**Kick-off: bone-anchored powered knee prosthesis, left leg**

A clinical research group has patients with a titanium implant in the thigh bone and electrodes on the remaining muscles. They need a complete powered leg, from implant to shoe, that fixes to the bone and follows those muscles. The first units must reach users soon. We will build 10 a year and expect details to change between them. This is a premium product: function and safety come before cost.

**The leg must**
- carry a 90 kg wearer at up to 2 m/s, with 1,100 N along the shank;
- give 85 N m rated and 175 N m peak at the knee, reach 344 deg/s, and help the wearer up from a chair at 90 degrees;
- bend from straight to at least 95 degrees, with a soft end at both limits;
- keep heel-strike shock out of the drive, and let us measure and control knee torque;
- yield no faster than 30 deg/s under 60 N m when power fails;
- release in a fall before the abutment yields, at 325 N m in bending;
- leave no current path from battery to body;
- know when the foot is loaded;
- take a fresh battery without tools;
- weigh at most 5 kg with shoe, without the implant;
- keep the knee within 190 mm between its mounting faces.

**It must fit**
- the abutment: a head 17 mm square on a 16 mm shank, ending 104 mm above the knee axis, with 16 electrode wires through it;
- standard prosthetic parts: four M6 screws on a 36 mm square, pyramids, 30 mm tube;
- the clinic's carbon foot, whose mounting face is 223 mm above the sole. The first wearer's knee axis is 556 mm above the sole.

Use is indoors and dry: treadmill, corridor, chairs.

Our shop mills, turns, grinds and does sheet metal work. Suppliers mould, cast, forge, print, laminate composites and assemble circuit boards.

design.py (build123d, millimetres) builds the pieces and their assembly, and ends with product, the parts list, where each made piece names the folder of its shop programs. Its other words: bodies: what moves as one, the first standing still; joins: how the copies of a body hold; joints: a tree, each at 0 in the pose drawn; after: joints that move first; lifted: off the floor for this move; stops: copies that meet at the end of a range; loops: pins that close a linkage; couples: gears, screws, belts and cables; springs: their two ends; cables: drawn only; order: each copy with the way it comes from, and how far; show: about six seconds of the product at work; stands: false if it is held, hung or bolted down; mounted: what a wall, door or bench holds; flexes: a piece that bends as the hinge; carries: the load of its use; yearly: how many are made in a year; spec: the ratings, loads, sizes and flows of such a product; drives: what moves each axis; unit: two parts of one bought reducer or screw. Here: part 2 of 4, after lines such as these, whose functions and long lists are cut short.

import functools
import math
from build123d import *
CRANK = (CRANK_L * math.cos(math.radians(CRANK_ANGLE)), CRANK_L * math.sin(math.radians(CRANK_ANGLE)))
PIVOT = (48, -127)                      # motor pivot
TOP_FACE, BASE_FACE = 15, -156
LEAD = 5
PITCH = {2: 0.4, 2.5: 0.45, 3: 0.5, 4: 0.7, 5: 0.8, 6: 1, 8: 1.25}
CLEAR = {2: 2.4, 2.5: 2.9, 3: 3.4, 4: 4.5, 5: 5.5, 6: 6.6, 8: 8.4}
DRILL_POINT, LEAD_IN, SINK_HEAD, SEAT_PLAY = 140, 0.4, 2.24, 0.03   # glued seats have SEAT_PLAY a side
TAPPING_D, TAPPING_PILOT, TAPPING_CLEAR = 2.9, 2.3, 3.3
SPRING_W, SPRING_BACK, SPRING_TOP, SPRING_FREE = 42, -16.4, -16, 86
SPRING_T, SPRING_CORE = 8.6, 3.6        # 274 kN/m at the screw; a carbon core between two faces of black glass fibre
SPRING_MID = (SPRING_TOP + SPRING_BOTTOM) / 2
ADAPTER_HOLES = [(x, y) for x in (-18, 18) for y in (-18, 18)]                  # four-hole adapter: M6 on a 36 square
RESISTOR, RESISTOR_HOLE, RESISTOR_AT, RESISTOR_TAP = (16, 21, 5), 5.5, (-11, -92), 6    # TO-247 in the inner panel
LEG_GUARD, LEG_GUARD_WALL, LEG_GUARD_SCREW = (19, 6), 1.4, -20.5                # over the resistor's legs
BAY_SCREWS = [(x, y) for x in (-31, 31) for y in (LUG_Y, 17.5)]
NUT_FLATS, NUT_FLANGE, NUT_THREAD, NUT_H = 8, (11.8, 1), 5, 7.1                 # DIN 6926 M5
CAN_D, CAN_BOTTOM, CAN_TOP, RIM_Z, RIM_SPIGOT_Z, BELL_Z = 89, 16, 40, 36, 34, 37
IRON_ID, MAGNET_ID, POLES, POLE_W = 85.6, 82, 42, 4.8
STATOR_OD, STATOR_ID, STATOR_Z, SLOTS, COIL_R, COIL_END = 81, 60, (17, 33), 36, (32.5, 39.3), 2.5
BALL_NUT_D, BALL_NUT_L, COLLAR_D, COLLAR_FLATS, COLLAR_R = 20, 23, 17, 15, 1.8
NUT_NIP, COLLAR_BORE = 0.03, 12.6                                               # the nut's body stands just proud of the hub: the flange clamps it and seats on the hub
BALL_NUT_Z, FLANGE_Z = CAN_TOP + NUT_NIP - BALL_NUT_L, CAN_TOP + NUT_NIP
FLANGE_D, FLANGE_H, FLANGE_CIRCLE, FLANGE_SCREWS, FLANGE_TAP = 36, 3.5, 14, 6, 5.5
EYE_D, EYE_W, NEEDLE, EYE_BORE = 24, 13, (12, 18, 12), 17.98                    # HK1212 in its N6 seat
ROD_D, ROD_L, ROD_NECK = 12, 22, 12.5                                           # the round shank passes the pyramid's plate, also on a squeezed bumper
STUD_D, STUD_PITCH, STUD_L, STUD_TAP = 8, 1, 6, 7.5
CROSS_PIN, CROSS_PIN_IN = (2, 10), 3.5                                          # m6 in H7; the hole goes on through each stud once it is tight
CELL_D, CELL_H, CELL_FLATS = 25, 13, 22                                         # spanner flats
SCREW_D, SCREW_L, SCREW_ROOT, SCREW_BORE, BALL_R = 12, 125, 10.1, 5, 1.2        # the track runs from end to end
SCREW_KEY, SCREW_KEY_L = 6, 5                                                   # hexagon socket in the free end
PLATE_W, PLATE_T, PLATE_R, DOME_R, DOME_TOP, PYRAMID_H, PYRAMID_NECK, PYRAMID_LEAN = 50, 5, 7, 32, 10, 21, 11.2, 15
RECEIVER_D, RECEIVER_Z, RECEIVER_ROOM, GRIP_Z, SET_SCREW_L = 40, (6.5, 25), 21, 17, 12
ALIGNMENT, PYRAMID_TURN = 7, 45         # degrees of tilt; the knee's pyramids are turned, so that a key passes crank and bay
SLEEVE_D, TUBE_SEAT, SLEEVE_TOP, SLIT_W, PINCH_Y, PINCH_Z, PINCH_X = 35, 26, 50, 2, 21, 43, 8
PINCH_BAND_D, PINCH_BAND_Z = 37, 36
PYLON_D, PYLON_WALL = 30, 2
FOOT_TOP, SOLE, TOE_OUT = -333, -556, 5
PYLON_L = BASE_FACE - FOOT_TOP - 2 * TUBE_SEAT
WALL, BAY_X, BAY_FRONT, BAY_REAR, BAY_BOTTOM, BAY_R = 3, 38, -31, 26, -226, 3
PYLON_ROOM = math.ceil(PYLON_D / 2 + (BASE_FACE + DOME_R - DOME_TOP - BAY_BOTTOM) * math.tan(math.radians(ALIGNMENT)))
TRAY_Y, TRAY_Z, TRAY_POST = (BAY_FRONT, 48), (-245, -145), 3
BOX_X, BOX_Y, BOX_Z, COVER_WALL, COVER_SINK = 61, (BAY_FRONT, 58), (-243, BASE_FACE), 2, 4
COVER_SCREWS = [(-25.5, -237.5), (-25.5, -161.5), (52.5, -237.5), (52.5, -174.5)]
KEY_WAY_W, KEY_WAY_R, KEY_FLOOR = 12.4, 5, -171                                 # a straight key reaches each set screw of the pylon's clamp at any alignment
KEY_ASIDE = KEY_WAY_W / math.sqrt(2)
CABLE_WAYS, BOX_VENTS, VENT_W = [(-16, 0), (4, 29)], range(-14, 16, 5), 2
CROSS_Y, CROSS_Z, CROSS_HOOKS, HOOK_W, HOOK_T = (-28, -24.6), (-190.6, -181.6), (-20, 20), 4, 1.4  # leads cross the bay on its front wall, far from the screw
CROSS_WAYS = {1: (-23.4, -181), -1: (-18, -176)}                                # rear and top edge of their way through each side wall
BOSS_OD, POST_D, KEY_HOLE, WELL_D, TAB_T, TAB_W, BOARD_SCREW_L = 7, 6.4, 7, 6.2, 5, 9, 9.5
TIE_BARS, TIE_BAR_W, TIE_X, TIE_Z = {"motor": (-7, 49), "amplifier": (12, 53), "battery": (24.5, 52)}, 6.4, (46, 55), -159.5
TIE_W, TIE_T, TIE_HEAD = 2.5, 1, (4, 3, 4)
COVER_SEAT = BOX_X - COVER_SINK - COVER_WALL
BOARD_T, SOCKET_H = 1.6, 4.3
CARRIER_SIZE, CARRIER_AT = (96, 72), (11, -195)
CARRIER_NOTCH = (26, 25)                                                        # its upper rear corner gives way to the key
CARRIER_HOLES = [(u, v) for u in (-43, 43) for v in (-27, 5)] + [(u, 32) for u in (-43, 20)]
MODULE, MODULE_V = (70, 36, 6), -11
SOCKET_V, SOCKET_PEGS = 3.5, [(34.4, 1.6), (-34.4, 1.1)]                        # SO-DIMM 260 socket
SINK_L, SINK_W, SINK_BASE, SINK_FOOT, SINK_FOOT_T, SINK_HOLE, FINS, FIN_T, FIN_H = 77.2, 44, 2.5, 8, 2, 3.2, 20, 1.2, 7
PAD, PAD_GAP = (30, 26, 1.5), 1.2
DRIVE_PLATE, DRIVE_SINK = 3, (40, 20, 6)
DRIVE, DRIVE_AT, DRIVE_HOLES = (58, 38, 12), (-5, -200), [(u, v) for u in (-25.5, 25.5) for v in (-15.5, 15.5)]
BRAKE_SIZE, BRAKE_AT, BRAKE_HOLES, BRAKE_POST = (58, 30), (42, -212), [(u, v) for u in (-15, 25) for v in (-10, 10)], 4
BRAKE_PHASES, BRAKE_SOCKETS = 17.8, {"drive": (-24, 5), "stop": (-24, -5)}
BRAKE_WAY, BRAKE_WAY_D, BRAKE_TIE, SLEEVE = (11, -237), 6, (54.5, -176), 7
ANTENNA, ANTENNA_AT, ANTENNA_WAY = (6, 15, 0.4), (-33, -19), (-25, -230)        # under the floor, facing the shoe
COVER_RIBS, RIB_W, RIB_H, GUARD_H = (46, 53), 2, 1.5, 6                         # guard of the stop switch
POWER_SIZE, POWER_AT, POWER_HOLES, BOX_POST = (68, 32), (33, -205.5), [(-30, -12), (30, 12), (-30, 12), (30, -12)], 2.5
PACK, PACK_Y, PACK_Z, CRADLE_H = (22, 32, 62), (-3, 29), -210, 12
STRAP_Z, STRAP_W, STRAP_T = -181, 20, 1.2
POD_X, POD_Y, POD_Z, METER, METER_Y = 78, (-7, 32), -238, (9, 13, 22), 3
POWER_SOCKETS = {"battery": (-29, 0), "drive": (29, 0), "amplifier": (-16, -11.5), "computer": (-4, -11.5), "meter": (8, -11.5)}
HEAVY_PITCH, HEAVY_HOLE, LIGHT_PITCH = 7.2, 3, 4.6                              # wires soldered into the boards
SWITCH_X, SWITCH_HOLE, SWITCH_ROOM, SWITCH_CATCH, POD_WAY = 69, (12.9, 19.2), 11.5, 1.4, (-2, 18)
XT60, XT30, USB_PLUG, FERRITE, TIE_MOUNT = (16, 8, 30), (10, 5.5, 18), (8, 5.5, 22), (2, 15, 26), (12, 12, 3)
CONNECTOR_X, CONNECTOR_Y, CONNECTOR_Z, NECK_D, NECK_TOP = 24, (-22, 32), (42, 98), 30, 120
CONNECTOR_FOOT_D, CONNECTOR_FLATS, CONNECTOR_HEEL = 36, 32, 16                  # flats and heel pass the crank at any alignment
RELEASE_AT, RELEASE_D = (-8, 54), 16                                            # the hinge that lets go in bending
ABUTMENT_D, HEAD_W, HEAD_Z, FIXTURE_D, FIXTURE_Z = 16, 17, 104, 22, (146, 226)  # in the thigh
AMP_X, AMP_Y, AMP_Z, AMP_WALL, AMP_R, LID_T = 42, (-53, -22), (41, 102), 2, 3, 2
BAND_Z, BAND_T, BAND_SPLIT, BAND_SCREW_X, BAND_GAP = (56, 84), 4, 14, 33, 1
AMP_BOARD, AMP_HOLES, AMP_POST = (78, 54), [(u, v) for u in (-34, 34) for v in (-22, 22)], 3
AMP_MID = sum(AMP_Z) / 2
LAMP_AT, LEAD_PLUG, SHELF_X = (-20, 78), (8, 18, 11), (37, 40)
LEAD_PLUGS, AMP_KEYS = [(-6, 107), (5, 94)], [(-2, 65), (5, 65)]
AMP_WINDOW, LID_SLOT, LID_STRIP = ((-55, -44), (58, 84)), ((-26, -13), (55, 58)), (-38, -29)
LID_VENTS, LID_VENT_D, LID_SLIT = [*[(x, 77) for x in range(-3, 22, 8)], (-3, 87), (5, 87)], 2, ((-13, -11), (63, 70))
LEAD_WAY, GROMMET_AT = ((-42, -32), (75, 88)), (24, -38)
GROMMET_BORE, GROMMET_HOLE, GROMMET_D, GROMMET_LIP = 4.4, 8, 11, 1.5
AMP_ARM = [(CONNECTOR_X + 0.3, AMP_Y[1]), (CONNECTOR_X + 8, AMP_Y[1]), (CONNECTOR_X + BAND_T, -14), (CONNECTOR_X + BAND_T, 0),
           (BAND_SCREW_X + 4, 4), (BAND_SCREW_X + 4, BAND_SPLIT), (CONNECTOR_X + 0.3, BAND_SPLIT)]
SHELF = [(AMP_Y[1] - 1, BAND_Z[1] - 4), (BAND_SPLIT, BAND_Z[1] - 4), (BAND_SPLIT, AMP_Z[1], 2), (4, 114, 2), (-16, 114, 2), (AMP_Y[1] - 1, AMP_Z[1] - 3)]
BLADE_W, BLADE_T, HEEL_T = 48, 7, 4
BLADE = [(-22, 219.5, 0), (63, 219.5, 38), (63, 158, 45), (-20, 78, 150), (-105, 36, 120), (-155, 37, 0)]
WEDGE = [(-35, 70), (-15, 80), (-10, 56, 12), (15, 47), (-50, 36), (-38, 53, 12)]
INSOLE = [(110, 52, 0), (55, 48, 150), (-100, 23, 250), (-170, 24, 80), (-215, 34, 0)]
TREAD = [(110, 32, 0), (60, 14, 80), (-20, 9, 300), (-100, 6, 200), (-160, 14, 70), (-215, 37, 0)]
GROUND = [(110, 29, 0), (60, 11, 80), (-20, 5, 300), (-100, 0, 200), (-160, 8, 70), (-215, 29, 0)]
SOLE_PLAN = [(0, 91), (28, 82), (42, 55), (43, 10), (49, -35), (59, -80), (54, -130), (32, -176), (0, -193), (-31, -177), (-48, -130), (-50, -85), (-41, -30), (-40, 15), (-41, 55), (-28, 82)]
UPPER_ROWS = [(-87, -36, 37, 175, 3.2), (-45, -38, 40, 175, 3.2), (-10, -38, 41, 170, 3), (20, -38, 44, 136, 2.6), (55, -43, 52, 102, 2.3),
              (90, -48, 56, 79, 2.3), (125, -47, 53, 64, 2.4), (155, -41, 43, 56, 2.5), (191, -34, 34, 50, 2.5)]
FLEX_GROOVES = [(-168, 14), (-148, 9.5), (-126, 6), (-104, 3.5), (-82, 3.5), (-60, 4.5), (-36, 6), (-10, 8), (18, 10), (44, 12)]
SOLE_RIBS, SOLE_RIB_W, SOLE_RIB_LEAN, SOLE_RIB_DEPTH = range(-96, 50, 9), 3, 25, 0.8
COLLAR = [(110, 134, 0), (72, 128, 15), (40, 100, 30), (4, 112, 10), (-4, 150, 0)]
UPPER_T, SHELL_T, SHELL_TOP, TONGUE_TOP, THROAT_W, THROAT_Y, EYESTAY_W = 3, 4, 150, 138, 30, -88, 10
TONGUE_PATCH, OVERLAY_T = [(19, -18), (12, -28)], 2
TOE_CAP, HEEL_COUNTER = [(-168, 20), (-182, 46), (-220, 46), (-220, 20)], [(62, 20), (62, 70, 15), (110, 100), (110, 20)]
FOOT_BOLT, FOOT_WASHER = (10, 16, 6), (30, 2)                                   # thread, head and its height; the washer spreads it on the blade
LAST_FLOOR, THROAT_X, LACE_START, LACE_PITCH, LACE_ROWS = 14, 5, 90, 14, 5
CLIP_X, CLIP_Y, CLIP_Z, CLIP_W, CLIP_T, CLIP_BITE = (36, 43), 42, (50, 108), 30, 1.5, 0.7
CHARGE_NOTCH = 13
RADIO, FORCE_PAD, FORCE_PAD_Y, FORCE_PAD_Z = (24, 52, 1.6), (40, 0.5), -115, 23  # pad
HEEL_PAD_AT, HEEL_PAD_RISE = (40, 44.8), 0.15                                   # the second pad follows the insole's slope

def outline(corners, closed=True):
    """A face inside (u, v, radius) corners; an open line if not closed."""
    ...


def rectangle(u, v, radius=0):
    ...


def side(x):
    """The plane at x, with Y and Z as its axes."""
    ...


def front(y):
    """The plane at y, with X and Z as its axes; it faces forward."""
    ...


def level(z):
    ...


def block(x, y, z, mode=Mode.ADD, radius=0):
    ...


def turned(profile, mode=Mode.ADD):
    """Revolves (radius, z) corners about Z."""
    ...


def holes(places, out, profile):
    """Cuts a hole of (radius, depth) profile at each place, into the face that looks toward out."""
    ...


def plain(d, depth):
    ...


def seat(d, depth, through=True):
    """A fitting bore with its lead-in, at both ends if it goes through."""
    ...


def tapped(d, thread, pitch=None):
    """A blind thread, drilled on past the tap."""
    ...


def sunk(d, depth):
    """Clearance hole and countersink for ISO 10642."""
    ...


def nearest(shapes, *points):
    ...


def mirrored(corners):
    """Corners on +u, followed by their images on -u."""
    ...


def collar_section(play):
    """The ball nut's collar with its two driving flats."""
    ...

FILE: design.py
def make_stator():
    low, high = STATOR_Z
    with BuildPart() as stator:
        turned([(STATOR_ID / 2, low), (COIL_R[0] - 0.5, low), (COIL_R[0] - 0.5, high), (STATOR_ID / 2, high)])
        with BuildSketch(level(low)):
            with PolarLocations((STATOR_OD + STATOR_ID) / 4 + 0.4, SLOTS):
                Rectangle((STATOR_OD - STATOR_ID) / 2 - 1, 3)
        extrude(amount=high - low)
        coil = Solid.extrude(side(COIL_R[0]) * rectangle((-2.6, 2.6), (low - COIL_END, high + COIL_END), 2.2), (COIL_R[1] - COIL_R[0], 0, 0))
        with PolarLocations(0, SLOTS):
            add(coil)
    return stator.part


def make_magnet_ring():
    with BuildPart() as ring:
        turned([(IRON_ID / 2, CAN_BOTTOM), (CAN_D / 2, CAN_BOTTOM), (CAN_D / 2, RIM_Z), (IRON_ID / 2, RIM_Z)])
        with BuildSketch(level(STATOR_Z[0])):
            with PolarLocations(MAGNET_ID / 2 + 1.1, POLES):
                Rectangle(2.2, POLE_W)
        extrude(amount=STATOR_Z[1] - STATOR_Z[0])
    return ring.part


def make_ring(bore, outside, width):
    """Bearing rings, needle cups and other plain bought rings, on z = 0."""
    with BuildPart() as ring:
        turned([(bore / 2, 0), (outside / 2, 0), (outside / 2, width), (bore / 2, width)])
    return ring.part


def bearing_rings(bore, outside, width, split):
    """The turning and the standing half of a ball bearing."""
    return make_ring(bore, split, width), make_ring(split + 0.1, outside, width)


def make_ball_nut():
    """Balls and wipers lie in the body; the collar only drives it."""
    with BuildPart() as nut:
        turned([(0, BALL_NUT_Z), (BALL_NUT_D / 2 - 0.4, BALL_NUT_Z), (BALL_NUT_D / 2 - 0.01, BALL_NUT_Z + 0.4), (BALL_NUT_D / 2 - 0.01, FLANGE_Z), (0, FLANGE_Z)])
        extrude(level(FLANGE_Z) * collar_section(0), amount=FLANGE_H)
        holes([(0, 0, FLANGE_Z + FLANGE_H)], (0, 0, 1), [(COLLAR_BORE / 2, 0), (COLLAR_BORE / 2, FLANGE_H), (SCREW_D / 2 + 0.05, FLANGE_H), *plain(SCREW_D + 0.1, 40)[1:]])
    return nut.part


def cut_cross_hole(z, across):
    holes([(across / 2, 0, z)], (1, 0, 0), plain(CROSS_PIN[0], across))


def make_ball_screw():
    """z = 0 at the load cell."""
    with BuildPart() as screw:
        turned([(SCREW_BORE / 2, -SCREW_L), (SCREW_D / 2 - 0.5, -SCREW_L), (SCREW_D / 2, 0.5 - SCREW_L), (SCREW_D / 2, 0), (SCREW_BORE / 2, 0)])
        holes([(0, 0, 0)], (0, 0, 1), plain(STUD_D, STUD_TAP + 1))
        with BuildSketch(level(-SCREW_L)):
            RegularPolygon(SCREW_KEY / 2, 6, major_radius=False)
        extrude(amount=SCREW_KEY_L, mode=Mode.SUBTRACT)
        cut_cross_hole(-CROSS_PIN_IN, SCREW_D)
        centre = SCREW_ROOT / 2 + BALL_R
        turn = Solid.sweep(Plane.XZ * Pos(centre, 0) * Face(Wire.make_circle(BALL_R)), Wire([Edge.make_helix(LEAD, LEAD, centre)]), is_frenet=True)
        for k in range(SCREW_L // LEAD + 1):
            add(Pos(0, 0, -LEAD * k - 2.2) * turn, mode=Mode.SUBTRACT)
    return screw.part


def make_load_cell():
    """z = 0 at the rod end."""
    r, stud = CELL_D / 2, STUD_D / 2
    with BuildPart() as cell:
        turned([(0, STUD_L), (stud, STUD_L), (stud, 0), (r - 0.5, 0), (r, -0.5), (r, 0.5 - CELL_H), (r - 0.5, -CELL_H),
                (stud, -CELL_H), (stud, -CELL_H - STUD_L), (0, -CELL_H - STUD_L)])
        for way in (1, -1):   # a pair of flats at each end, so that no spanner twists the gauges
            for z in (0, 4 - CELL_H):
                block(sorted((way * CELL_FLATS / 2, way * CELL_D)), (-r, r), (z - 4, z), Mode.SUBTRACT)
        for z in (CROSS_PIN_IN, -CELL_H - CROSS_PIN_IN):
            cut_cross_hole(z, STUD_D)
    return cell.part


def make_rod_end():
    """Origin in the eye."""
    with BuildPart() as rod:
        with BuildSketch(Plane.YZ) as eye:
            Circle(EYE_D / 2)
            add(rectangle((-EYE_W / 2, EYE_W / 2), (-ROD_NECK, 0)))
            fillet(nearest(eye.vertices(), (-EYE_W / 2, -10), (EYE_W / 2, -10)), 4)
        extrude(amount=EYE_W / 2, both=True)
        turned([(0, -ROD_L), (ROD_D / 2, -ROD_L), (ROD_D / 2, -ROD_NECK), (0, -ROD_NECK)])
        holes([(EYE_W / 2, 0, 0)], (1, 0, 0), seat(EYE_BORE, EYE_W))
        holes([(0, 0, -ROD_L)], (0, 0, -1), tapped(STUD_D, STUD_TAP, STUD_PITCH))
        cut_cross_hole(CROSS_PIN_IN - ROD_L, ROD_D)
    return rod.part


# ================================================================ adapters and pylon
def add_pyramid(turn=0):
    """Dome and male pyramid, on a base PLATE_T thick."""
    with BuildSketch(Plane.XZ) as dome:
        with Locations((0, DOME_TOP - DOME_R)):
            Circle(DOME_R)
        add(rectangle((0, DOME_R), (PLATE_T, DOME_TOP + 1)), mode=Mode.INTERSECT)
    revolve(dome.sketch, Axis.Z)
    root = PYRAMID_NECK / 2 - 2 * math.tan(math.radians(PYRAMID_LEAN))
    extrude(level(DOME_TOP - 2) * rectangle((-root, root), (-root, root)).rotate(Axis.Z, turn), amount=PYRAMID_H - DOME_TOP + 2, taper=-PYRAMID_LEAN)


def make_pyramid_adapter():
    with BuildPart() as adapter:
        block((-PLATE_W / 2, PLATE_W / 2), (-PLATE_W / 2, PLATE_W / 2), (0, PLATE_T), radius=PLATE_R)
        add_pyramid(PYRAMID_TURN)
        holes([(x, y, PLATE_T) for x, y in ADAPTER_HOLES], (0, 0, 1), sunk(6, PLATE_T))
    return adapter.part


def set_screw_places(turn=0):
    """The outer ends of a receiver's four set screws, whose tips lie on the pyramid."""
    tip = PYRAMID_NECK / 2 + (GRIP_Z - DOME_TOP) * math.tan(math.radians(PYRAMID_LEAN))
    return [Rot(0, 0, turn + a) * Pos(tip, 0, GRIP_Z) * Rot(0, 90 + PYRAMID_LEAN, 0) * Pos(0, 0, SET_SCREW_L) for a in (0, 90, 180, 270)]


def cut_receiver(turn=0):
    with Locations((0, 0, DOME_TOP - DOME_R)):
        Sphere(DOME_R, mode=Mode.SUBTRACT)
    room = (-RECEIVER_ROOM / 2, RECEIVER_ROOM / 2)
    extrude(rectangle(room, room, 3).rotate(Axis.Z, turn), amount=PYRAMID_H + 2, mode=Mode.SUBTRACT)
    add([p * Pos(0, 0, -SET_SCREW_L) * Solid.make_cylinder(4, SET_SCREW_L + 5) for p in set_screw_places(turn)], mode=Mode.SUBTRACT)


def receiver_threads(turn=0):
    return [{"male": False, "d": 8, "pitch": PITCH[8], "from": tuple(p.position), "to": tuple((p * Pos(0, 0, 3 - SET_SCREW_L)).position)} for p in set_screw_places(turn)]


def make_tube_clamp():
    """In the frame of the pyramid that it grips."""
    (low, high), band = RECEIVER_Z, PINCH_BAND_D / 2
    with BuildPart() as clamp:
        turned([(0, low), (RECEIVER_D / 2 - 1, low), (RECEIVER_D / 2, low + 1), (RECEIVER_D / 2, high - 5, 6), (SLEEVE_D / 2, high + 5, 10),
                (SLEEVE_D / 2, PINCH_BAND_Z - 1), (band, PINCH_BAND_Z), (band, SLEEVE_TOP - 1), (band - 1, SLEEVE_TOP), (0, SLEEVE_TOP)])
        extrude(side(-PINCH_X) * rectangle((10, PINCH_Y + 5.5), (PINCH_Z - 6, PINCH_Z + 6), 5), amount=2 * PINCH_X)
        cut_receiver()
        holes([(0, 0, SLEEVE_TOP)], (0, 0, 1), seat(PYLON_D, SLEEVE_TOP - TUBE_SEAT, through=False))
        block((-SLIT_W / 2, SLIT_W / 2), (0, 40), (TUBE_SEAT + 4, SLEEVE_TOP), Mode.SUBTRACT)
        holes([(PINCH_X, PINCH_Y, PINCH_Z)], (1, 0, 0), [(CLEAR[5] / 2, 0), (CLEAR[5] / 2, PINCH_X), (2.5, PINCH_X), (2.5, 2 * PINCH_X), (0, 2 * PINCH_X)])
    return clamp.part


def make_pylon():
    return make_ring(PYLON_D - 2 * PYLON_WALL, PYLON_D, PYLON_L)


# ================================================================ electronics bay
# Boards on the bay's walls lie with their length along the shank: u runs up it, but down it for the drive and the power board; v runs to the rear.
CARRIER_PLANE = Plane((-BAY_X - WALL - TRAY_POST, *CARRIER_AT), x_dir=(0, 0, 1), z_dir=(-1, 0, 0))
DRIVE_PLANE = Plane((BAY_X + WALL, *DRIVE_AT), x_dir=(0, 0, -1), z_dir=(1, 0, 0))
POWER_PLANE = Plane((BAY_X + WALL + BOX_POST, *POWER_AT), x_dir=(0, 0, -1), z_dir=(1, 0, 0))
BRAKE_PLANE = Plane((BAY_X - BRAKE_POST, *BRAKE_AT), x_dir=(0, 0, 1), z_dir=(-1, 0, 0))
BRAKE_TIE_PLANE = Plane((2 * BAY_X + WALL, *BRAKE_TIE), x_dir=(-1, 0, 0), z_dir=(0, -1, 0))
BRAKE_PADS = [(BRAKE_PHASES, k * HEAVY_PITCH) for k in (-1, 0, 1)]


def on(plane, spots, height=0):
    return [plane.from_local_coords((u, v, height)) for u, v in spots]


def posts(places, out, d, height):
    add([Plane(origin=p, z_dir=out).location * Solid.make_cylinder(d / 2, height) for p in places])


def add_tie_bar(place, end):
    """A bar on the bay's wall, to whose end a tie binds the wires."""
    across, slot = (-TIE_BAR_W / 2, TIE_BAR_W / 2), (-TIE_W / 2 - 0.3, TIE_W / 2 + 0.3)
    extrude(place * level(-TIE_W / 2 - 2).location * rectangle((BAY_X + WALL, end), across), amount=BASE_FACE - TIE_Z + TIE_W / 2 + 2)
    extrude(place * level(slot[0]).location * rectangle((TIE_X[0] - TIE_T - 0.6, TIE_X[0]), across), amount=2 * slot[1], mode=Mode.SUBTRACT)

def make_bay():
    """A channel round the pylon, open to the rear, with the computer's tray on its inner side and the drive's on its outer."""
    outer = BAY_X + WALL
    with BuildPart() as bay:
        block((-outer, outer), (BAY_FRONT, BAY_REAR), (BAY_BOTTOM, BASE_FACE))
        block((-BAY_X, BAY_X), (BAY_FRONT + WALL, BAY_REAR + 10), (BAY_BOTTOM + WALL, BASE_FACE), Mode.SUBTRACT, BAY_R)
        extrude(side(-outer) * rectangle(TRAY_Y, TRAY_Z, BAY_R), amount=WALL)
        extrude(side(BAY_X) * rectangle(BOX_Y, BOX_Z, BAY_R), amount=WALL)
        for x, y in BAY_SCREWS:
            block(sorted(math.copysign(u, x) for u in (PLATE_W / 2 + 1.5, outer)), (y - TAB_W / 2, y + TAB_W / 2), (BASE_FACE - TAB_T, BASE_FACE))
        holes([(x, y, BASE_FACE) for x, y in BAY_SCREWS], (0, 0, 1), plain(CLEAR[3], TAB_T))
        holes([(x, y, BAY_BOTTOM) for x, y in BAY_SCREWS], (0, 0, -1), plain(KEY_HOLE, WALL))
        # the pylon's room to lean, ways for the key of its four set screws and for the brake board's screws, window for the drive's heat sink, and ways for leads
        block((-PYLON_ROOM, PYLON_ROOM), (-PYLON_ROOM, 3 * PYLON_ROOM), (BAY_BOTTOM, BAY_BOTTOM + WALL), Mode.SUBTRACT, PYLON_ROOM - 0.1)
        for angle in range(PYRAMID_TURN, 360, 90):
            extrude(Rot(0, 0, angle) * Plane.XZ.location * rectangle((-KEY_WAY_W / 2, KEY_WAY_W / 2), (KEY_FLOOR, 0), KEY_WAY_R), amount=2 * outer, mode=Mode.SUBTRACT)
        extrude(side(-outer) * rectangle((BAY_X - KEY_ASIDE, 2 * outer), (KEY_FLOOR, 0), BAY_R), amount=2 * outer, mode=Mode.SUBTRACT)
        holes([(outer, *BRAKE_WAY)], (1, 0, 0), plain(BRAKE_WAY_D, WALL))
        holes([(-outer, p.Y, p.Z) for p in on(BRAKE_PLANE, BRAKE_HOLES) if p.Y < TRAY_Y[1]], (-1, 0, 0), plain(KEY_HOLE, WALL))
        holes([(-outer, *ANTENNA_WAY)], (-1, 0, 0), plain(4, WALL))
        extrude(DRIVE_PLANE * rectangle(*[(-size / 2 - 1, size / 2 + 1) for size in DRIVE_SINK[:2]], 1), amount=-WALL, mode=Mode.SUBTRACT)
        for way, (rear, top) in CROSS_WAYS.items():
            extrude(side(way * outer) * rectangle((CROSS_Y[0], rear), (CROSS_Z[0], top)), amount=-way * (WALL + BAY_R), mode=Mode.SUBTRACT)
        # hooks for the leads that cross
        (wall, jaw), (low, high) = CROSS_Y, CROSS_Z
        hook = outline([(wall, low - HOOK_T), (jaw + HOOK_T, low - HOOK_T, 1), (jaw + HOOK_T, high + 2 * HOOK_T), (jaw, high + 2 * HOOK_T), (jaw - 1.2, high), (jaw, high), (jaw, low), (wall, low)])
        for x in CROSS_HOOKS:
            extrude(side(x) * hook, amount=HOOK_W / 2, both=True)
        # bars to which the outgoing wires are tied
        for y, end in TIE_BARS.values():
            add_tie_bar(Pos(0, y, TIE_Z), end)
        add_tie_bar(BRAKE_TIE_PLANE.location, TIE_X[1] - SLEEVE)
        # bosses for the boards and the cover, each longer than its screw's reach into it
        for plane, spots, clamped in ((CARRIER_PLANE, CARRIER_HOLES[:4], BOARD_T + SINK_FOOT_T), (CARRIER_PLANE, CARRIER_HOLES[4:], BOARD_T),
                                      (POWER_PLANE, POWER_HOLES, BOARD_T), (DRIVE_PLANE, DRIVE_HOLES, DRIVE_PLATE), (BRAKE_PLANE, BRAKE_HOLES, BOARD_T)):
            length = BOARD_SCREW_L - clamped + 0.6
            posts(on(plane, spots), -plane.z_dir, BOSS_OD, length)
            holes(on(plane, spots), plane.z_dir, plain(TAPPING_PILOT, length + 1))
        cover = [(COVER_SEAT, y, z) for y, z in COVER_SCREWS]
        posts(cover, (-1, 0, 0), POST_D, COVER_SEAT - BAY_X)
        holes(cover, (1, 0, 0), plain(TAPPING_PILOT, 11))
    return bay.part


PACK_X = BOX_X + PACK[0] / 2
PACK_SPAN = (PACK_Y[0] - PACK[1] / 2, PACK_Y[1] + PACK[1] / 2)
POD_MID = (POD_Z + PACK_Z - COVER_WALL) / 2
METER_AT = (POD_X - METER[0] / 2, METER_Y, POD_MID)


def key_corner(grow):
    """The cover's upper rear corner, which the key passes, grown by a wall."""
    near, far = BAY_X - KEY_ASIDE - grow * math.sqrt(2), BOX_X
    return Solid.extrude(level(KEY_FLOOR + COVER_WALL - grow) * outline([(BAY_X, near), (BAY_X + far, near + far), (BAY_X, near + far)]), (0, 0, far))


def make_drive_cover():
    """Covers drive and power board, and carries the battery cradle and the voltmeter."""
    inset = lambda span: (span[0] + COVER_WALL, span[1] - COVER_WALL)
    rim, depth = BAY_X + WALL, BOX_X - BAY_X - WALL
    cradle_y = (PACK_SPAN[0] - 0.3, PACK_SPAN[1] + 0.3)
    with BuildPart() as cover:
        extrude(side(rim) * rectangle(BOX_Y, BOX_Z, BAY_R), amount=depth)
        chamfer(cover.edges().group_by(Axis.X)[-1], 1)
        block((BOX_X - 1, BOX_X + PACK[0] + 0.3 + COVER_WALL), (cradle_y[0] - COVER_WALL, cradle_y[1] + COVER_WALL), (PACK_Z - COVER_WALL, PACK_Z + CRADLE_H))
        block((BOX_X - 1, POD_X), POD_Y, (POD_Z, PACK_Z - 1))
        block((POD_X - 1.2, POD_X + 1), (POD_Y[1] - GUARD_H, POD_Y[1] + GUARD_H), (POD_Z, PACK_Z - 1))   # nothing presses the stop switch by chance
        for x in COVER_RIBS:
            block((x, x + RIB_W), (BOX_Y[0] - RIB_H, BOX_Y[0]), (BOX_Z[0] + BAY_R, BOX_Z[1] - BAY_R))
        block((BOX_X, BOX_X + PACK[0] + 0.3), cradle_y, (PACK_Z, BASE_FACE), Mode.SUBTRACT)
        room = extrude(side(rim) * rectangle(inset(BOX_Y), inset(BOX_Z), 1), amount=depth - COVER_WALL, mode=Mode.PRIVATE)
        add(room.cut(key_corner(COVER_WALL)), mode=Mode.SUBTRACT)
        with Locations(METER_AT):
            Box(METER[0], METER[1] + 0.4, METER[2] + 0.4, mode=Mode.SUBTRACT)
        for half, end in ((SWITCH_HOLE[1] / 2, POD_Y[1]), (SWITCH_HOLE[1] / 2 + SWITCH_CATCH, POD_Y[1] - COVER_WALL)):   # the switch snaps behind the wall
            block((SWITCH_X - SWITCH_HOLE[0] / 2, SWITCH_X + SWITCH_HOLE[0] / 2), (SWITCH_ROOM, end), (POD_MID - half, POD_MID + half), Mode.SUBTRACT)
        block((BOX_X - 3, METER_AT[0]), POD_WAY, (POD_MID - 6, POD_MID + 6), Mode.SUBTRACT)     # leads of meter and switch
        posts([(COVER_SEAT, y, z) for y, z in COVER_SCREWS], (1, 0, 0), WELL_D + 2.8, COVER_SINK + 1)
        add(key_corner(0), mode=Mode.SUBTRACT)
        well = [(WELL_D / 2, 0), (WELL_D / 2, COVER_SINK), (TAPPING_CLEAR / 2, COVER_SINK), *plain(TAPPING_CLEAR, COVER_SINK + COVER_WALL)[1:]]
        holes([(BOX_X, y, z) for y, z in COVER_SCREWS], (1, 0, 0), well)
        for y in (PACK_SPAN[0] - STRAP_T / 2, PACK_SPAN[1] + STRAP_T / 2):  # strap slots
            block((BOX_X - 3, BOX_X + 1), (y - 1.1, y + 1.1), (STRAP_Z - STRAP_W / 2 - 0.5, STRAP_Z + STRAP_W / 2 + 0.5), Mode.SUBTRACT)
        # cable ways at the top, and vents below
        for y in CABLE_WAYS:
            block((rim, BOX_X - COVER_WALL - 1), y, (BOX_Z[1] - 3, BOX_Z[1]), Mode.SUBTRACT)
        for y in BOX_VENTS:
            block((rim + 3, BOX_X - 5), (y, y + VENT_W), (BOX_Z[0], BOX_Z[0] + 3), Mode.SUBTRACT)
    return cover.part


def make_board(size, spots, hole=3.2):
    with BuildPart() as board:
        with BuildSketch():
            RectangleRounded(*size, 2)
            with Locations(*spots):
                Circle(hole / 2, mode=Mode.SUBTRACT)
        extrude(amount=BOARD_T)
    return board.part


def make_carrier_board():
    with BuildPart() as board:
        add(make_board(CARRIER_SIZE, CARRIER_HOLES))
        block(*[(corner, size) for corner, size in zip(CARRIER_NOTCH, CARRIER_SIZE)], (0, BOARD_T), Mode.SUBTRACT, 2)
        for u, d in SOCKET_PEGS:
            holes([(u, SOCKET_V, BOARD_T)], (0, 0, 1), plain(d, BOARD_T))
    return board.part


def make_power_board():
    with BuildPart() as board:
        add(make_board(POWER_SIZE, POWER_HOLES))
        wires = [(POWER_SOCKETS[name][0], way * HEAVY_PITCH / 2, BOARD_T) for name in ("battery", "drive") for way in (1, -1)]
        holes(wires, (0, 0, 1), plain(HEAVY_HOLE, BOARD_T))
    return board.part


def make_brake_board():
    with BuildPart() as board:
        add(make_board(BRAKE_SIZE, BRAKE_HOLES))
        holes([(u, v, BOARD_T) for u, v in BRAKE_PADS], (0, 0, 1), plain(HEAVY_HOLE, BOARD_T))
    return board.part


RESISTOR_END, RESISTOR_LEG, RESISTOR_PITCH = RESISTOR_HOLE - RESISTOR[1], 8, 10


def make_brake_resistor():
    """Origin under its screw, legs down."""
    width, _, height = RESISTOR
    with BuildPart() as resistor:
        block((-width / 2, width / 2), (RESISTOR_END, RESISTOR_HOLE), (0, height), radius=0.5)
        for u in (-RESISTOR_PITCH / 2, RESISTOR_PITCH / 2):
            block((u - 0.7, u + 0.7), (RESISTOR_END - RESISTOR_LEG, RESISTOR_END), (2.6, 3.4))
        holes([(0, 0, height)], (0, 0, 1), plain(3.6, height))
    return resistor.part


GUARD_END = RESISTOR_END - LEG_GUARD[0]


def make_resistor_guard():
    """In the resistor's frame: a shell round both legs and their solder joints, which is then filled with silicone."""
    half, height, wall = RESISTOR[0] / 2, LEG_GUARD[1], LEG_GUARD_WALL
    with BuildPart() as guard:
        extrude(outline([(-half, RESISTOR_END), (half, RESISTOR_END), (half, GUARD_END, 4), (-half, GUARD_END, 4)]), amount=height)
        block((wall - half, half - wall), (GUARD_END + wall, 0), (wall, height - wall), Mode.SUBTRACT, 4 - wall)
        posts([(0, LEG_GUARD_SCREW, 0)], (0, 0, 1), BOSS_OD, height)
        holes([(0, LEG_GUARD_SCREW, height)], (0, 0, 1), plain(CLEAR[3], height))
        holes([(0, GUARD_END, height / 2)], (0, -1, 0), plain(3.1, wall))
    return guard.part


def make_amplifier_board():
    return make_board(AMP_BOARD, AMP_HOLES)


SINK_UNDER = MODULE[2] + PAD_GAP
SINK_HOLES = [(u, v - MODULE_V) for u, v in CARRIER_HOLES[:4]]


def sink_profile():
    """Feet, bridge and fins; z = 0 lies on the carrier board."""
    half, root, pitch = SINK_L / 2, SINK_UNDER + SINK_BASE, (SINK_L - FIN_T) / (FINS - 1)
    comb = []
    for k in range(FINS):
        u = half - k * pitch
        comb += [(u, root), (u, root + FIN_H), (u - FIN_T, root + FIN_H), (u - FIN_T, root)]
    foot = [(half - SINK_FOOT_T, SINK_UNDER), (half - SINK_FOOT_T, 0), (half + SINK_FOOT, 0), (half + SINK_FOOT, SINK_FOOT_T), (half, SINK_FOOT_T)]
    return [*foot, *comb[1:-1], *[(-u, z) for u, z in reversed(foot)]]


def make_heat_sink():
    with BuildPart() as sink:
        extrude(front(SINK_W / 2) * outline(sink_profile()), amount=SINK_W)
        holes([(u, v, SINK_FOOT_T) for u, v in SINK_HOLES], (0, 0, 1), plain(SINK_HOLE, SINK_FOOT_T))
    return sink.part


def make_slab(size, radius=0):
    """Cells, pads and other plain bought blocks, on z = 0."""
    with BuildPart() as slab:
        block((-size[0] / 2, size[0] / 2), (-size[1] / 2, size[1] / 2), (0, size[2]), radius=radius)
    return slab.part


def make_computer():
    length, width, height = MODULE
    with BuildPart() as module:
        block((-length / 2, length / 2), (width / 2 - 7, width / 2), (0, height - 1))           # socket
        block((-length / 2, length / 2), (-width / 2, width / 2 - 3), (2.6, 3.8))
        block((-7.5, 7.5), (-9, 6), (3.8, height))                                               # processor
        for u in (-22, 20):
            block((u - 6, u + 6), (-8, 5), (3.8, 4.8))
    return module.part


def make_servo_drive():
    length, width, height = DRIVE
    with BuildPart() as drive:
        block((-length / 2, length / 2), (-width / 2, width / 2), (0, DRIVE_PLATE), radius=3)    # cooling plate
        block((7 - length / 2, length / 2 - 7), (-width / 2, width / 2), (DRIVE_PLATE, height - 4))
        block((7 - length / 2, 14 - length / 2), (-15, 15), (DRIVE_PLATE, height))               # phase and signal sockets
        block((-12, 16), (width / 2 - 8, width / 2), (DRIVE_PLATE, height))                      # supply and stop sockets
        holes([(u, v, DRIVE_PLATE) for u, v in DRIVE_HOLES], (0, 0, 1), plain(3.2, DRIVE_PLATE))
    return drive.part


def make_drive_heat_sink():
    length, width, height = DRIVE_SINK
    with BuildPart() as sink:
        add(make_slab(DRIVE_SINK))
        with Locations((0, 0, height)), GridLocations(1, width / 6.3, 1, 6):
            Box(length, 2.2, 2 * (height - 1.5), mode=Mode.SUBTRACT)
    return sink.part


def make_cable_tie():
    """Drawn tight round a bar of the bay and its wires."""
    (near, far), half = TIE_X, TIE_BAR_W / 2
    with BuildPart() as tie:
        block((near - TIE_T, far + TIE_T), (-half - TIE_T, half + TIE_T), (-TIE_W / 2, TIE_W / 2), radius=TIE_T)
        block((far - 1 - TIE_HEAD[0], far - 1), (-half - TIE_HEAD[1], -half), (-TIE_HEAD[2] / 2, TIE_HEAD[2] / 2), radius=0.5)
        block(TIE_X, (-half, half), (-TIE_W, TIE_W), Mode.SUBTRACT)
    return tie.part


def make_battery_strap():
    x, y = (BOX_X - COVER_WALL, BOX_X + PACK[0]), PACK_SPAN
    with BuildPart() as strap:
        height = (STRAP_Z - STRAP_W / 2, STRAP_Z + STRAP_W / 2)
        block((x[0] - STRAP_T, x[1] + STRAP_T), (y[0] - STRAP_T, y[1] + STRAP_T), height, radius=STRAP_T)
        block(x, y, height, Mode.SUBTRACT)
    return strap.part


def make_plug(size):
    """A mated pair of keyed plugs, along Z."""
    w, h, length = size[0] / 2, size[1] / 2, size[2]
    with BuildPart() as plug:
        extrude(outline([(-w, -h, 0.6), (w - h * 0.7, -h), (w, -h * 0.3), (w, h * 0.3), (w - h * 0.7, h), (-w, h, 0.6)]), amount=length / 2, both=True)
        for way in (1, -1):
            block((-w * 0.6, w * 0.5), sorted((way * (h - 0.5), way * h)), (-length * 0.4, -length * 0.15), Mode.SUBTRACT)
    return plug.part


def make_ferrite():
    bore, outside, length = FERRITE
    with BuildPart() as ferrite:
        turned([(bore / 2, 0), (outside / 2, 0, 3), (outside / 2, length, 3), (bore / 2, length)])
    return ferrite.part


def make_tie_mount():
    half = TIE_MOUNT[0] / 2
    with BuildPart() as mount:
        block((-half, half), (-half, half), (0, 1), radius=1.5)
        block((-4, 4), (-2.5, 2.5), (1, TIE_MOUNT[2] + 1))
        block((-2.5, 2.5), (-half, half), (1, TIE_MOUNT[2] + 0.2), Mode.SUBTRACT)
    return mount.part


def make_rocker_switch():
    with BuildPart() as switch:
        block((-9.5, 9.5), (-6.35, 6.35), (-11, 0))
        block((-10.5, 10.5), (-7.5, 7.5), (0, 2))
        block((-3.9, 3.9), (-2.4, 2.4), (-17.1, -11))
        extrude(front(5) * outline([(-8.3, 2), (8.3, 2), (8.3, 5), (-8.3, 3)]), amount=10)
    return switch.part


# ================================================================ implant connector and amplifier
def make_overload_connector():
    """In the frame of the knee's pyramid."""
    (front_y, rear_y), (low, high), top = CONNECTOR_Y, (z - TOP_FACE for z in CONNECTOR_Z), NECK_TOP - TOP_FACE
    with BuildPart() as connector:
        body = outline([(front_y, low, 5), (rear_y - CONNECTOR_HEEL, low, 8), (rear_y, low + CONNECTOR_HEEL, 8), (rear_y, high, 12), (front_y, high, 4)])
        extrude(side(-CONNECTOR_X) * body, amount=2 * CONNECTOR_X)
        chamfer(connector.faces().sort_by(Axis.X)[0].edges() + connector.faces().sort_by(Axis.X)[-1].edges(), 2)
        foot = CONNECTOR_FOOT_D / 2
        turned([(0, RECEIVER_Z[0]), (foot - 1, RECEIVER_Z[0]), (foot, RECEIVER_Z[0] + 1), (foot, low + 1), (0, low + 1)])
        for way in (1, -1):
            block((-foot, foot), sorted((way * CONNECTOR_FLATS / 2, way * CONNECTOR_FOOT_D)), (0, low), Mode.SUBTRACT)
        turned([(0, high), (21, high), (21, high + 3), (NECK_D / 2 + 2, high + 3), (NECK_D / 2, high + 8), (NECK_D / 2, top - 5),
                (NECK_D / 2 + 1.5, top - 5), (NECK_D / 2 + 1.5, top - 1), (NECK_D / 2, top), (0, top)])
        block((-11, 11), (0, 28), (high + 3, top - 2), radius=8)                                 # locking lever
        posts([(1 - CONNECTOR_X, 18, high - 7)], (-1, 0, 0), 9, 5)                               # sets the release in torsion
        posts([(1 - CONNECTOR_X, 2, high - 7)], (-1, 0, 0), 9, 5)                                # and in bending
        for way in (1, -1):
            hinge = [(RELEASE_D / 2, 0), (RELEASE_D / 2, 1), (RELEASE_D / 2 - 1, 1), (RELEASE_D / 2 - 1, 0.3), (0, 0.3)]
            holes([(way * CONNECTOR_X, RELEASE_AT[0], RELEASE_AT[1] - TOP_FACE)], (way, 0, 0), hinge)
        cut_receiver(PYRAMID_TURN)
        block((-HEAD_W / 2, HEAD_W / 2), (-HEAD_W / 2, HEAD_W / 2), (HEAD_Z - TOP_FACE, top), Mode.SUBTRACT, 2)
    return connector.part


def make_abutment():
    with BuildPart() as abutment:
        block((-HEAD_W / 2, HEAD_W / 2), (-HEAD_W / 2, HEAD_W / 2), (HEAD_Z, NECK_TOP + 1), radius=2)
        turned([(0, NECK_TOP), (ABUTMENT_D / 2, NECK_TOP), (ABUTMENT_D / 2, FIXTURE_Z[0] + 20), (0, FIXTURE_Z[0] + 20)])
        holes([(0, 0, HEAD_Z)], (0, 0, -1), [(5, 0), (5, 6), (3.2, 6), (3.2, 70), (0, 70)])
    return abutment.part


def make_abutment_screw():
    """Hollow, with the feedthrough of the sixteen electrode leads."""
    end = FIXTURE_Z[0] + 32
    with BuildPart() as screw:
        turned([(1.5, HEAD_Z + 1), (4.8, HEAD_Z + 1), (4.8, HEAD_Z + 6), (3, HEAD_Z + 6), (3, end), (1.5, end)])
    return screw.part


def make_bone_fixture():
    low, high = FIXTURE_Z
    r = FIXTURE_D / 2
    ridges = [corner for z in range(low + 2, high - 2, 2) for corner in ((r - 0.8, z), (r, z + 1))]
    with BuildPart() as fixture:
        turned([(ABUTMENT_D / 2, low), (r - 0.8, low), *ridges, (r - 0.8, high - 2), (r - 1.5, high), (3, high), (3, low + 20), (ABUTMENT_D / 2, low + 20)])
    return fixture.part


AMP_PLANE = Plane((0, AMP_Y[1] - AMP_WALL - AMP_POST, AMP_MID), x_dir=(1, 0, 0), z_dir=(0, -1, 0))
BAND_SCREWS = [(way * BAND_SCREW_X, sum(BAND_Z) / 2) for way in (1, -1)]
GROMMETS = [(way * GROMMET_AT[0], GROMMET_AT[1], AMP_Z[0]) for way in (1, -1)]


def make_amplifier_housing():
    """A box on the front of the connector, with two arms that reach round it."""
    x, (low, high), inner = (-AMP_X, AMP_X), AMP_Z, AMP_X - AMP_WALL
    with BuildPart() as housing:
        extrude(front(AMP_Y[1]) * rectangle(x, AMP_Z, AMP_R), amount=AMP_Y[1] - AMP_Y[0])
        for way in (1, -1):
            extrude(level(BAND_Z[0]) * outline([(way * u, v) for u, v in AMP_ARM]), amount=BAND_Z[1] - BAND_Z[0])
        extrude(side(SHELF_X[0]) * outline(SHELF), amount=SHELF_X[1] - SHELF_X[0])               # carries the electrode plugs
        block((CONNECTOR_X + 0.3, SHELF_X[1] - 1), (AMP_Y[1], BAND_SPLIT), (BAND_Z[1] - 4, BAND_Z[1]))
        extrude(front(AMP_Y[1] - AMP_WALL) * rectangle((-inner, inner), (low + AMP_WALL, high - AMP_WALL), 1), amount=30, mode=Mode.SUBTRACT)
        posts(on(AMP_PLANE, AMP_HOLES), (0, 1, 0), BOSS_OD, AMP_POST)
        holes(on(AMP_PLANE, AMP_HOLES), (0, -1, 0), plain(TAPPING_CLEAR, AMP_POST + AMP_WALL))
        holes([(u, BAND_SPLIT, z) for u, z in BAND_SCREWS], (0, 1, 0), plain(TAPPING_PILOT, 10))
        extrude(side(inner) * rectangle(*AMP_WINDOW, 1.5), amount=AMP_WALL, mode=Mode.SUBTRACT)
        block((inner, AMP_X), *LEAD_WAY, Mode.SUBTRACT)                                          # electrode leads
        holes(GROMMETS, (0, 0, -1), plain(GROMMET_HOLE, AMP_WALL))                               # supply and data
    return housing.part


def make_amplifier_band():
    half, rear = CONNECTOR_X + 0.3, CONNECTOR_Y[1]
    split = BAND_SPLIT + BAND_GAP
    with BuildPart() as band:
        outside = [(BAND_SCREW_X + 4, split), (BAND_SCREW_X + 4, split + 4), (half + BAND_T, split + 4), (half + BAND_T, rear + BAND_T, 5)]
        extrude(level(BAND_Z[0]) * outline(mirrored(outside)), amount=BAND_Z[1] - BAND_Z[0] - 5)
        block((-half, half), (0, rear), BAND_Z, Mode.SUBTRACT)
        holes([(u, split + 4, z) for u, z in BAND_SCREWS], (0, 1, 0), plain(TAPPING_CLEAR, 4))
    return band.part


def make_amplifier_lid():
    face, board = AMP_Y[0] - LID_T, on(AMP_PLANE, AMP_HOLES, BOARD_T)
    with BuildPart() as lid:
        extrude(front(AMP_Y[0]) * rectangle((-AMP_X, AMP_X), AMP_Z, AMP_R), amount=LID_T)
        chamfer(lid.edges().group_by(Axis.Y)[0], 0.8)
        extrude(front(face + 1) * rectangle(LID_STRIP, (AMP_Z[0] + 1.5, AMP_Z[1] - 1.5), 1.5), amount=2)   # raised strip
        posts(board, (0, -1, 0), POST_D, board[0].Y - AMP_Y[0])
        holes(board, (0, 1, 0), plain(TAPPING_PILOT, 9))
        holes([(LAMP_AT[0], face, LAMP_AT[1])], (0, -1, 0), plain(5.2, LID_T))
        holes([(u, face, z) for u, z in AMP_KEYS], (0, -1, 0), plain(2.5, LID_T))                 # reach the reset and boot keys
        holes([(u, face, z) for u, z in LID_VENTS], (0, -1, 0), plain(LID_VENT_D, LID_T))
        for slot, radius in ((LID_SLOT, 1.2), (LID_SLIT, 0.8)):
            extrude(front(face) * rectangle(*slot, radius), amount=-LID_T, mode=Mode.SUBTRACT)
    return lid.part


def make_grommet():
    bore, groove, lip, top = GROMMET_BORE / 2, GROMMET_HOLE / 2, GROMMET_D / 2, AMP_WALL + GROMMET_LIP
    with BuildPart() as grommet:
        turned([(bore, -GROMMET_LIP), (lip, -GROMMET_LIP, 1), (lip, 0), (groove, 0), (groove, AMP_WALL), (lip, AMP_WALL), (lip, top, 1), (bore, top)])
    return grommet.part


def make_light_pipe():
    with BuildPart() as pipe:
        turned([(0, -22), (2.5, -22), (2.5, 0), (4, 0), (4, 1.6, 1.4), (0, 1.6)])
    return pipe.part


# ================================================================ foot and shoe
def shoe_section(forward, inner, outer, top, fullness, floor):
    """An arch across the foot."""
    middle, half = (inner + outer) / 2, (outer - inner) / 2
    turns = [math.pi * k / 14 for k in range(15)]
    round_up = lambda v: math.copysign(abs(v) ** (2 / fullness), v)
    arch = [Vector(middle + half * round_up(math.cos(t)), -forward, floor + (top - floor) * abs(round_up(round(math.sin(t), 9)))) for t in turns]
    return Wire([Edge.make_spline(arch, parameters=list(range(15))), Edge.make_line(arch[-1], arch[0])])


def between_rows(rows, forward):
    before, after = next((p, q) for p, q in zip(rows, rows[1:]) if forward <= q[0] or q is rows[-1])
    return [u + (v - u) * (forward - before[0]) / (after[0] - before[0]) for u, v in zip(before, after)]


def upper_height(x, forward):
    _, inner, outer, top, fullness = between_rows(UPPER_ROWS, forward)
    return LAST_FLOOR + (top - LAST_FLOOR) * (1 - abs((2 * x - inner - outer) / (outer - inner)) ** fullness) ** (1 / fullness)


def shoe_last(inset):
    """The shoe's outer form, less inset all round, with a round heel and toe."""
    rows = [(s, a + inset, b - inset, top - inset, n) for s, a, b, top, n in UPPER_ROWS]
    heel, toe, floor = rows[0][0] + inset, rows[-1][0] - inset, LAST_FLOOR
    sections = []
    for k in range(25):
        s = (heel + toe) / 2 - (toe - heel) / 2 * math.cos(math.pi * (k + 0.6) / 25.2)
        _, inner, outer, top, fullness = between_rows(rows, s)
        at_heel, at_toe = (math.sqrt(1 - max(0, 1 - run / (radius - inset)) ** 2) for run, radius in ((s - heel, 40), (toe - s, 42)))
        middle, half = (inner + outer) / 2, (outer - inner) / 2 * at_heel * at_toe
        sections.append(shoe_section(s, middle - half, middle + half, floor + (top - floor) * (0.55 + 0.45 * at_heel) * (0.62 + 0.38 * at_toe), fullness, floor))
    return Solid.make_loft(sections)


def beside(line, rise, far):
    """All that lies between a line along the foot, raised by rise, and the height far."""
    corners = [*[(y, z + rise, r) for y, z, r in line], (line[-1][0], far), (line[0][0], far)]
    return Solid.extrude(side(-80) * outline(corners), (160, 0, 0))


def sole_form(inset=0):
    def plan(z, shrink):
        return Wire([Edge.make_spline([(x * (1 - shrink / 50), (y + 50) * (1 - shrink / 145) - 50, z) for x, y in SOLE_PLAN], periodic=True)])
    return Solid.make_loft([plan(z, shrink + inset) for z, shrink in ((-3, 3), (12, 0), (28, 0.5), (48, 4))])


HEEL_PAD = Plane((0, *HEEL_PAD_AT), z_dir=(0, -HEEL_PAD_RISE, 1))


def make_midsole():
    with BuildPart() as sole:
        add(sole_form())
        add([beside(INSOLE, 0, 200), beside(TREAD, 0, -20)], mode=Mode.SUBTRACT)
        with BuildSketch(Plane.YZ) as ribs:
            with Locations(*[(y, 25) for y in SOLE_RIBS]):
                Rectangle(SOLE_RIB_W, 60, rotation=-SOLE_RIB_LEAN)
            add(outline([*[(y, z - 3, r) for y, z, r in INSOLE], *[(y, z + 6, r) for y, z, r in TREAD[3::-1]]][1:]), mode=Mode.INTERSECT)
        add(extrude(ribs.sketch, amount=70, both=True, mode=Mode.PRIVATE).cut(sole_form(SOLE_RIB_DEPTH)), mode=Mode.SUBTRACT)
        holes([(0, FORCE_PAD_Y, 40)], (0, 0, 1), plain(FORCE_PAD[0] + 1, 40 - FORCE_PAD_Z))  # the pads bed into the foam
        holes(on(HEEL_PAD, [(0, 0)], 5), HEEL_PAD.z_dir, plain(FORCE_PAD[0] + 1, 5))
    return sole.part


def make_outsole():
    with BuildPart() as sole:
        add(sole_form())
        add([beside(TREAD, 0, 200), beside(GROUND, 0, -20)], mode=Mode.SUBTRACT)
        for y, z in FLEX_GROOVES:
            block((-70, 70), (y - 2, y + 2), (-5, z), Mode.SUBTRACT)
    return sole.part


CLIP_SPAN = (CLIP_Y - CLIP_W / 2, CLIP_Y + CLIP_W / 2)
COLLAR_PAD = (CLIP_Z[1] - 26, CLIP_Z[1])

def make_shoe_upper():
    half = THROAT_W / 2
    with BuildPart() as upper:
        add(shoe_last(0))
        # eyestay and tongue patch, toe cap and heel counter are sewn on
        with BuildSketch(level(55)):
            add(rectangle((THROAT_X - half - EYESTAY_W, THROAT_X + half + EYESTAY_W), (THROAT_Y - EYESTAY_W, -30), 9))
            add(rectangle((THROAT_X - half, THROAT_X + half), (THROAT_Y, 10), 6), mode=Mode.SUBTRACT)
            add(outline([(THROAT_X + u, v) for u, v in mirrored(TONGUE_PATCH)]))
        overlay = shoe_last(-OVERLAY_T)
        add(overlay.intersect(extrude(amount=120, mode=Mode.PRIVATE)))
        for corners in (TOE_CAP, HEEL_COUNTER):
            add(overlay.intersect(Solid.extrude(side(-80) * outline(corners), (160, 0, 0))))
        add(beside(INSOLE, 0, -20), mode=Mode.SUBTRACT)
        add(shoe_last(UPPER_T).moved(Pos(0, 0, -0.5)), mode=Mode.SUBTRACT)
        add(beside(COLLAR, 0, 200), mode=Mode.SUBTRACT)
        block((-60, 60), (-60, 10), (TONGUE_TOP, 200), Mode.SUBTRACT)
        block((CLIP_X[0], CLIP_X[1] + CLIP_BITE), (CLIP_SPAN[0] - 1, CLIP_SPAN[1] + 1), COLLAR_PAD, radius=2)  # padding of the collar
        block((CLIP_X[0] - 4, CLIP_X[0]), CLIP_SPAN, (COLLAR_PAD[0], 130), Mode.SUBTRACT)
        block((CLIP_X[0] - 4, CLIP_X[1]), CLIP_SPAN, (COLLAR_PAD[1], 130), Mode.SUBTRACT)
    return upper.part


def make_foot_shell():
    rim = [(110, SHELL_TOP - 16, 0), (-60, SHELL_TOP + 4, 0)]
    with BuildPart() as shell:
        add(shoe_last(UPPER_T + 0.5))
        add([beside(INSOLE, 0, -20), beside(rim, 0, 200)], mode=Mode.SUBTRACT)
        add(shoe_last(UPPER_T + 0.5 + SHELL_T).cut(beside(INSOLE, SHELL_T, -20), beside(rim, -SHELL_T, 200)), mode=Mode.SUBTRACT)
        block((-BLADE_W / 2 - 1, BLADE_W / 2 + 1), (22, 62), (110, 170), Mode.SUBTRACT, 3)
        block((BLADE_W / 2 + 2, 50), (CLIP_SPAN[0] - 2, CLIP_SPAN[1] + 2), (COLLAR_PAD[0] - 2, COLLAR_PAD[1] + 14), Mode.SUBTRACT)
        block((8, 36), (FORCE_PAD_Y - 4, FORCE_PAD_Y + 30), (15, 33), Mode.SUBTRACT)
        block((14, 31), (CLIP_Y - 4, CLIP_Y + 4), (40, 56), Mode.SUBTRACT)                       # way of the heel pad's leads
    return shell.part


def make_foot_spring():
    with BuildPart() as foot:
        with BuildSketch(Plane.YZ):
            with BuildLine():
                add(outline(BLADE, closed=False))
                offset(amount=BLADE_T / 2, side=Side.BOTH)
            make_face()
            add(outline(WEDGE))
        extrude(amount=BLADE_W / 2, both=True)
        heel = beside(INSOLE, SHELL_T, 200).cut(beside(INSOLE, SHELL_T + HEEL_T, 200))
        add(heel.intersect(Solid.extrude(rectangle((-BLADE_W / 2, BLADE_W / 2), (-135, 68), 20), (0, 0, 100))))
        rounded_front = outline([(-BLADE_W / 2, BLADE[0][0], 20), (BLADE_W / 2, BLADE[0][0], 20), (BLADE_W / 2, 10), (40, 10), (40, -40), (-40, -40), (-40, 10), (-BLADE_W / 2, 10)])
        extrude(level(200) * rounded_front, amount=40, mode=Mode.SUBTRACT)
        holes([(0, 0, FOOT_TOP - SOLE)], (0, 0, 1), plain(FOOT_BOLT[0] + 0.2, BLADE_T))
    return foot.part


def make_foot_pyramid():
    """With the bolt and washer that hold it on the blade, as one."""
    (bolt, head, height), (washer, thick) = FOOT_BOLT, FOOT_WASHER
    under = -BLADE_T - thick
    with BuildPart() as pyramid:
        turned([(0, under - height), (head / 2 - 1, under - height), (head / 2, under - height + 1), (head / 2, under), (washer / 2, under), (washer / 2, -BLADE_T),
                (bolt / 2, -BLADE_T), (bolt / 2, 0), (21.5, 0), (21.5, PLATE_T - 1.5), (20, PLATE_T), (0, PLATE_T)])
        with BuildSketch(level(under - height)):
            RegularPolygon(4, 6, major_radius=False)
        extrude(amount=height - 1, mode=Mode.SUBTRACT)
        add_pyramid()
    return pyramid.part


def make_transmitter_clip():
    """A pocket for the radio board, hooked over the shoe's collar."""
    (low, high), jaw, back = CLIP_Z, CLIP_X[0] + CLIP_BITE, CLIP_X[1]
    y = (CLIP_SPAN[0] + 0.5, CLIP_SPAN[1] - 0.5)
    with BuildPart() as clip:
        hook = [(back + CLIP_T, low), (back + CLIP_T, high + CLIP_T, 2), (jaw - CLIP_T, high + CLIP_T, 2), (jaw - CLIP_T, high - 18),
                (jaw - CLIP_T - 1.2, high - 22), (jaw - 1.2, high - 22), (jaw, high - 18), (jaw, high), (back, high), (back, low)]
        extrude(front(y[1]) * outline(hook), amount=y[1] - y[0])
        block((back, back + 11), y, (low + 13, low + 42), radius=2)
        block((back, back + 11), y, (low, low + CLIP_T), radius=2)
        block((back + CLIP_T, back + 11 - CLIP_T), (y[0] + CLIP_T, y[1] - CLIP_T), (low + CLIP_T, high), Mode.SUBTRACT)
        block((back, back + 11), (CLIP_Y - CHARGE_NOTCH / 2, CLIP_Y + CHARGE_NOTCH / 2), (low, low + CLIP_T), Mode.SUBTRACT)   # for the charging plug
    return clip.part


def make_radio_board():
    width, length, thick = RADIO
    with BuildPart() as radio:
        block((-width / 2, width / 2), (0, length), (0, thick), radius=2)
        block((-9, 9), (length - 26, length - 2), (thick, thick + 3))                            # radio module
        block((-4.5, 4.5), (0, 7), (thick, thick + 3))                                           # charging socket
    return radio.part


# ================================================================ screws
def make_socket_screw(d, length, head, key, key_depth, top):
    with BuildPart() as screw:
        tip = min(0.12 * d, 0.6)
        turned([(0, -length), (d / 2 - tip, -length), (d / 2, tip - length), *head, (0, top)])
        with BuildSketch(level(top)):
            RegularPolygon(key / 2, 6, major_radius=False)
        extrude(amount=-key_depth, mode=Mode.SUBTRACT)
    return screw.part


def make_cap_screw(d, length):
    """ISO 4762"""
    head, key = {2: (3.8, 1.5), 3: (5.5, 2.5), 4: (7, 3), 5: (8.5, 4)}[d]
    return make_socket_screw(d, length, [(d / 2, 0), (head / 2, 0), (head / 2, 0.9 * d), (head / 2 - 0.1 * d, d)], key, 0.55 * d, d)


def make_button_screw(d, length):
    """ISO 7380"""
    head, key = {3: (5.7, 2), 4: (7.6, 2.5), 5: (9.5, 3), 8: (14, 5)}[d]
    top = 0.55 * d
    return make_socket_screw(d, length, [(d / 2, 0), (head / 2, 0), (head / 2, 0.15 * top), (head * 0.36, 0.85 * top, head * 0.3), (key * 0.6, top)], key, 0.55 * top, top)


def make_sunk_screw(d, length):
    """ISO 10642"""
    head = SINK_HEAD * d / 2
    return make_socket_screw(d, length, [(d / 2, d / 2 - head), (head, 0)], {3: 2, 6: 4}[d], 0.4 * d, 0)


def make_set_screw(d, length):
    """ISO 4026"""
    return make_socket_screw(d, length, [(d / 2, 0)], d / 2, 0.5 * d, 0)


def make_dowel(d, length):
    """ISO 2338"""
    with BuildPart() as dowel:
        Cylinder(d / 2, length, align=(Align.CENTER, Align.CENTER, Align.MIN))
        chamfer(dowel.edges().filter_by(GeomType.CIRCLE), d / 10)
    return dowel.part


def make_pivot_nut():
    flange, rim, collar = NUT_FLANGE[0] / 2, NUT_FLANGE[1], NUT_FLATS / 2 - 0.2
    with BuildPart() as nut:
        turned([(0, 0), (flange, 0), (flange, rim), (collar, 2 * rim), (collar, NUT_H - 0.6), (collar - 0.6, NUT_H), (0, NUT_H)])
        with BuildSketch():
            RegularPolygon(NUT_FLATS / 2, 6, major_radius=False)
        extrude(amount=NUT_THREAD)
        holes([(0, 0, NUT_H)], (0, 0, 1), plain(5, NUT_H))
    return nut.part


def make_tapping_screw(length):
    r = TAPPING_D / 2
    with BuildPart() as screw:
        turned([(0, -length), (0.3, -length), (r, 2.3 - length), (r, 0), (2.75, 0), (2.75, 1.4), (1.8, 2.4), (0, 2.4)])
        block((-1.4, 1.4), (-0.35, 0.35), (1.1, 2.4), Mode.SUBTRACT)
        block((-0.35, 0.35), (-1.4, 1.4), (1.1, 2.4), Mode.SUBTRACT)
    return screw.part


SPRING_HINGE = (SPRING_BACK - SPRING_T / 2, SPRING_MID)


def linkage(flexion, bend=0):
    """Lean of the screw against the shank, and the length from motor pivot to crank pin, with the spring bent so far."""
    pivot = Vector(SPRING_HINGE) + (Vector(PIVOT) - Vector(SPRING_HINGE)).rotate(Axis.Z, bend)
    screw = Vector(CRANK).rotate(Axis.Z, -flexion) - pivot
    return math.degrees(math.atan2(-screw.X, screw.Y)), screw.length
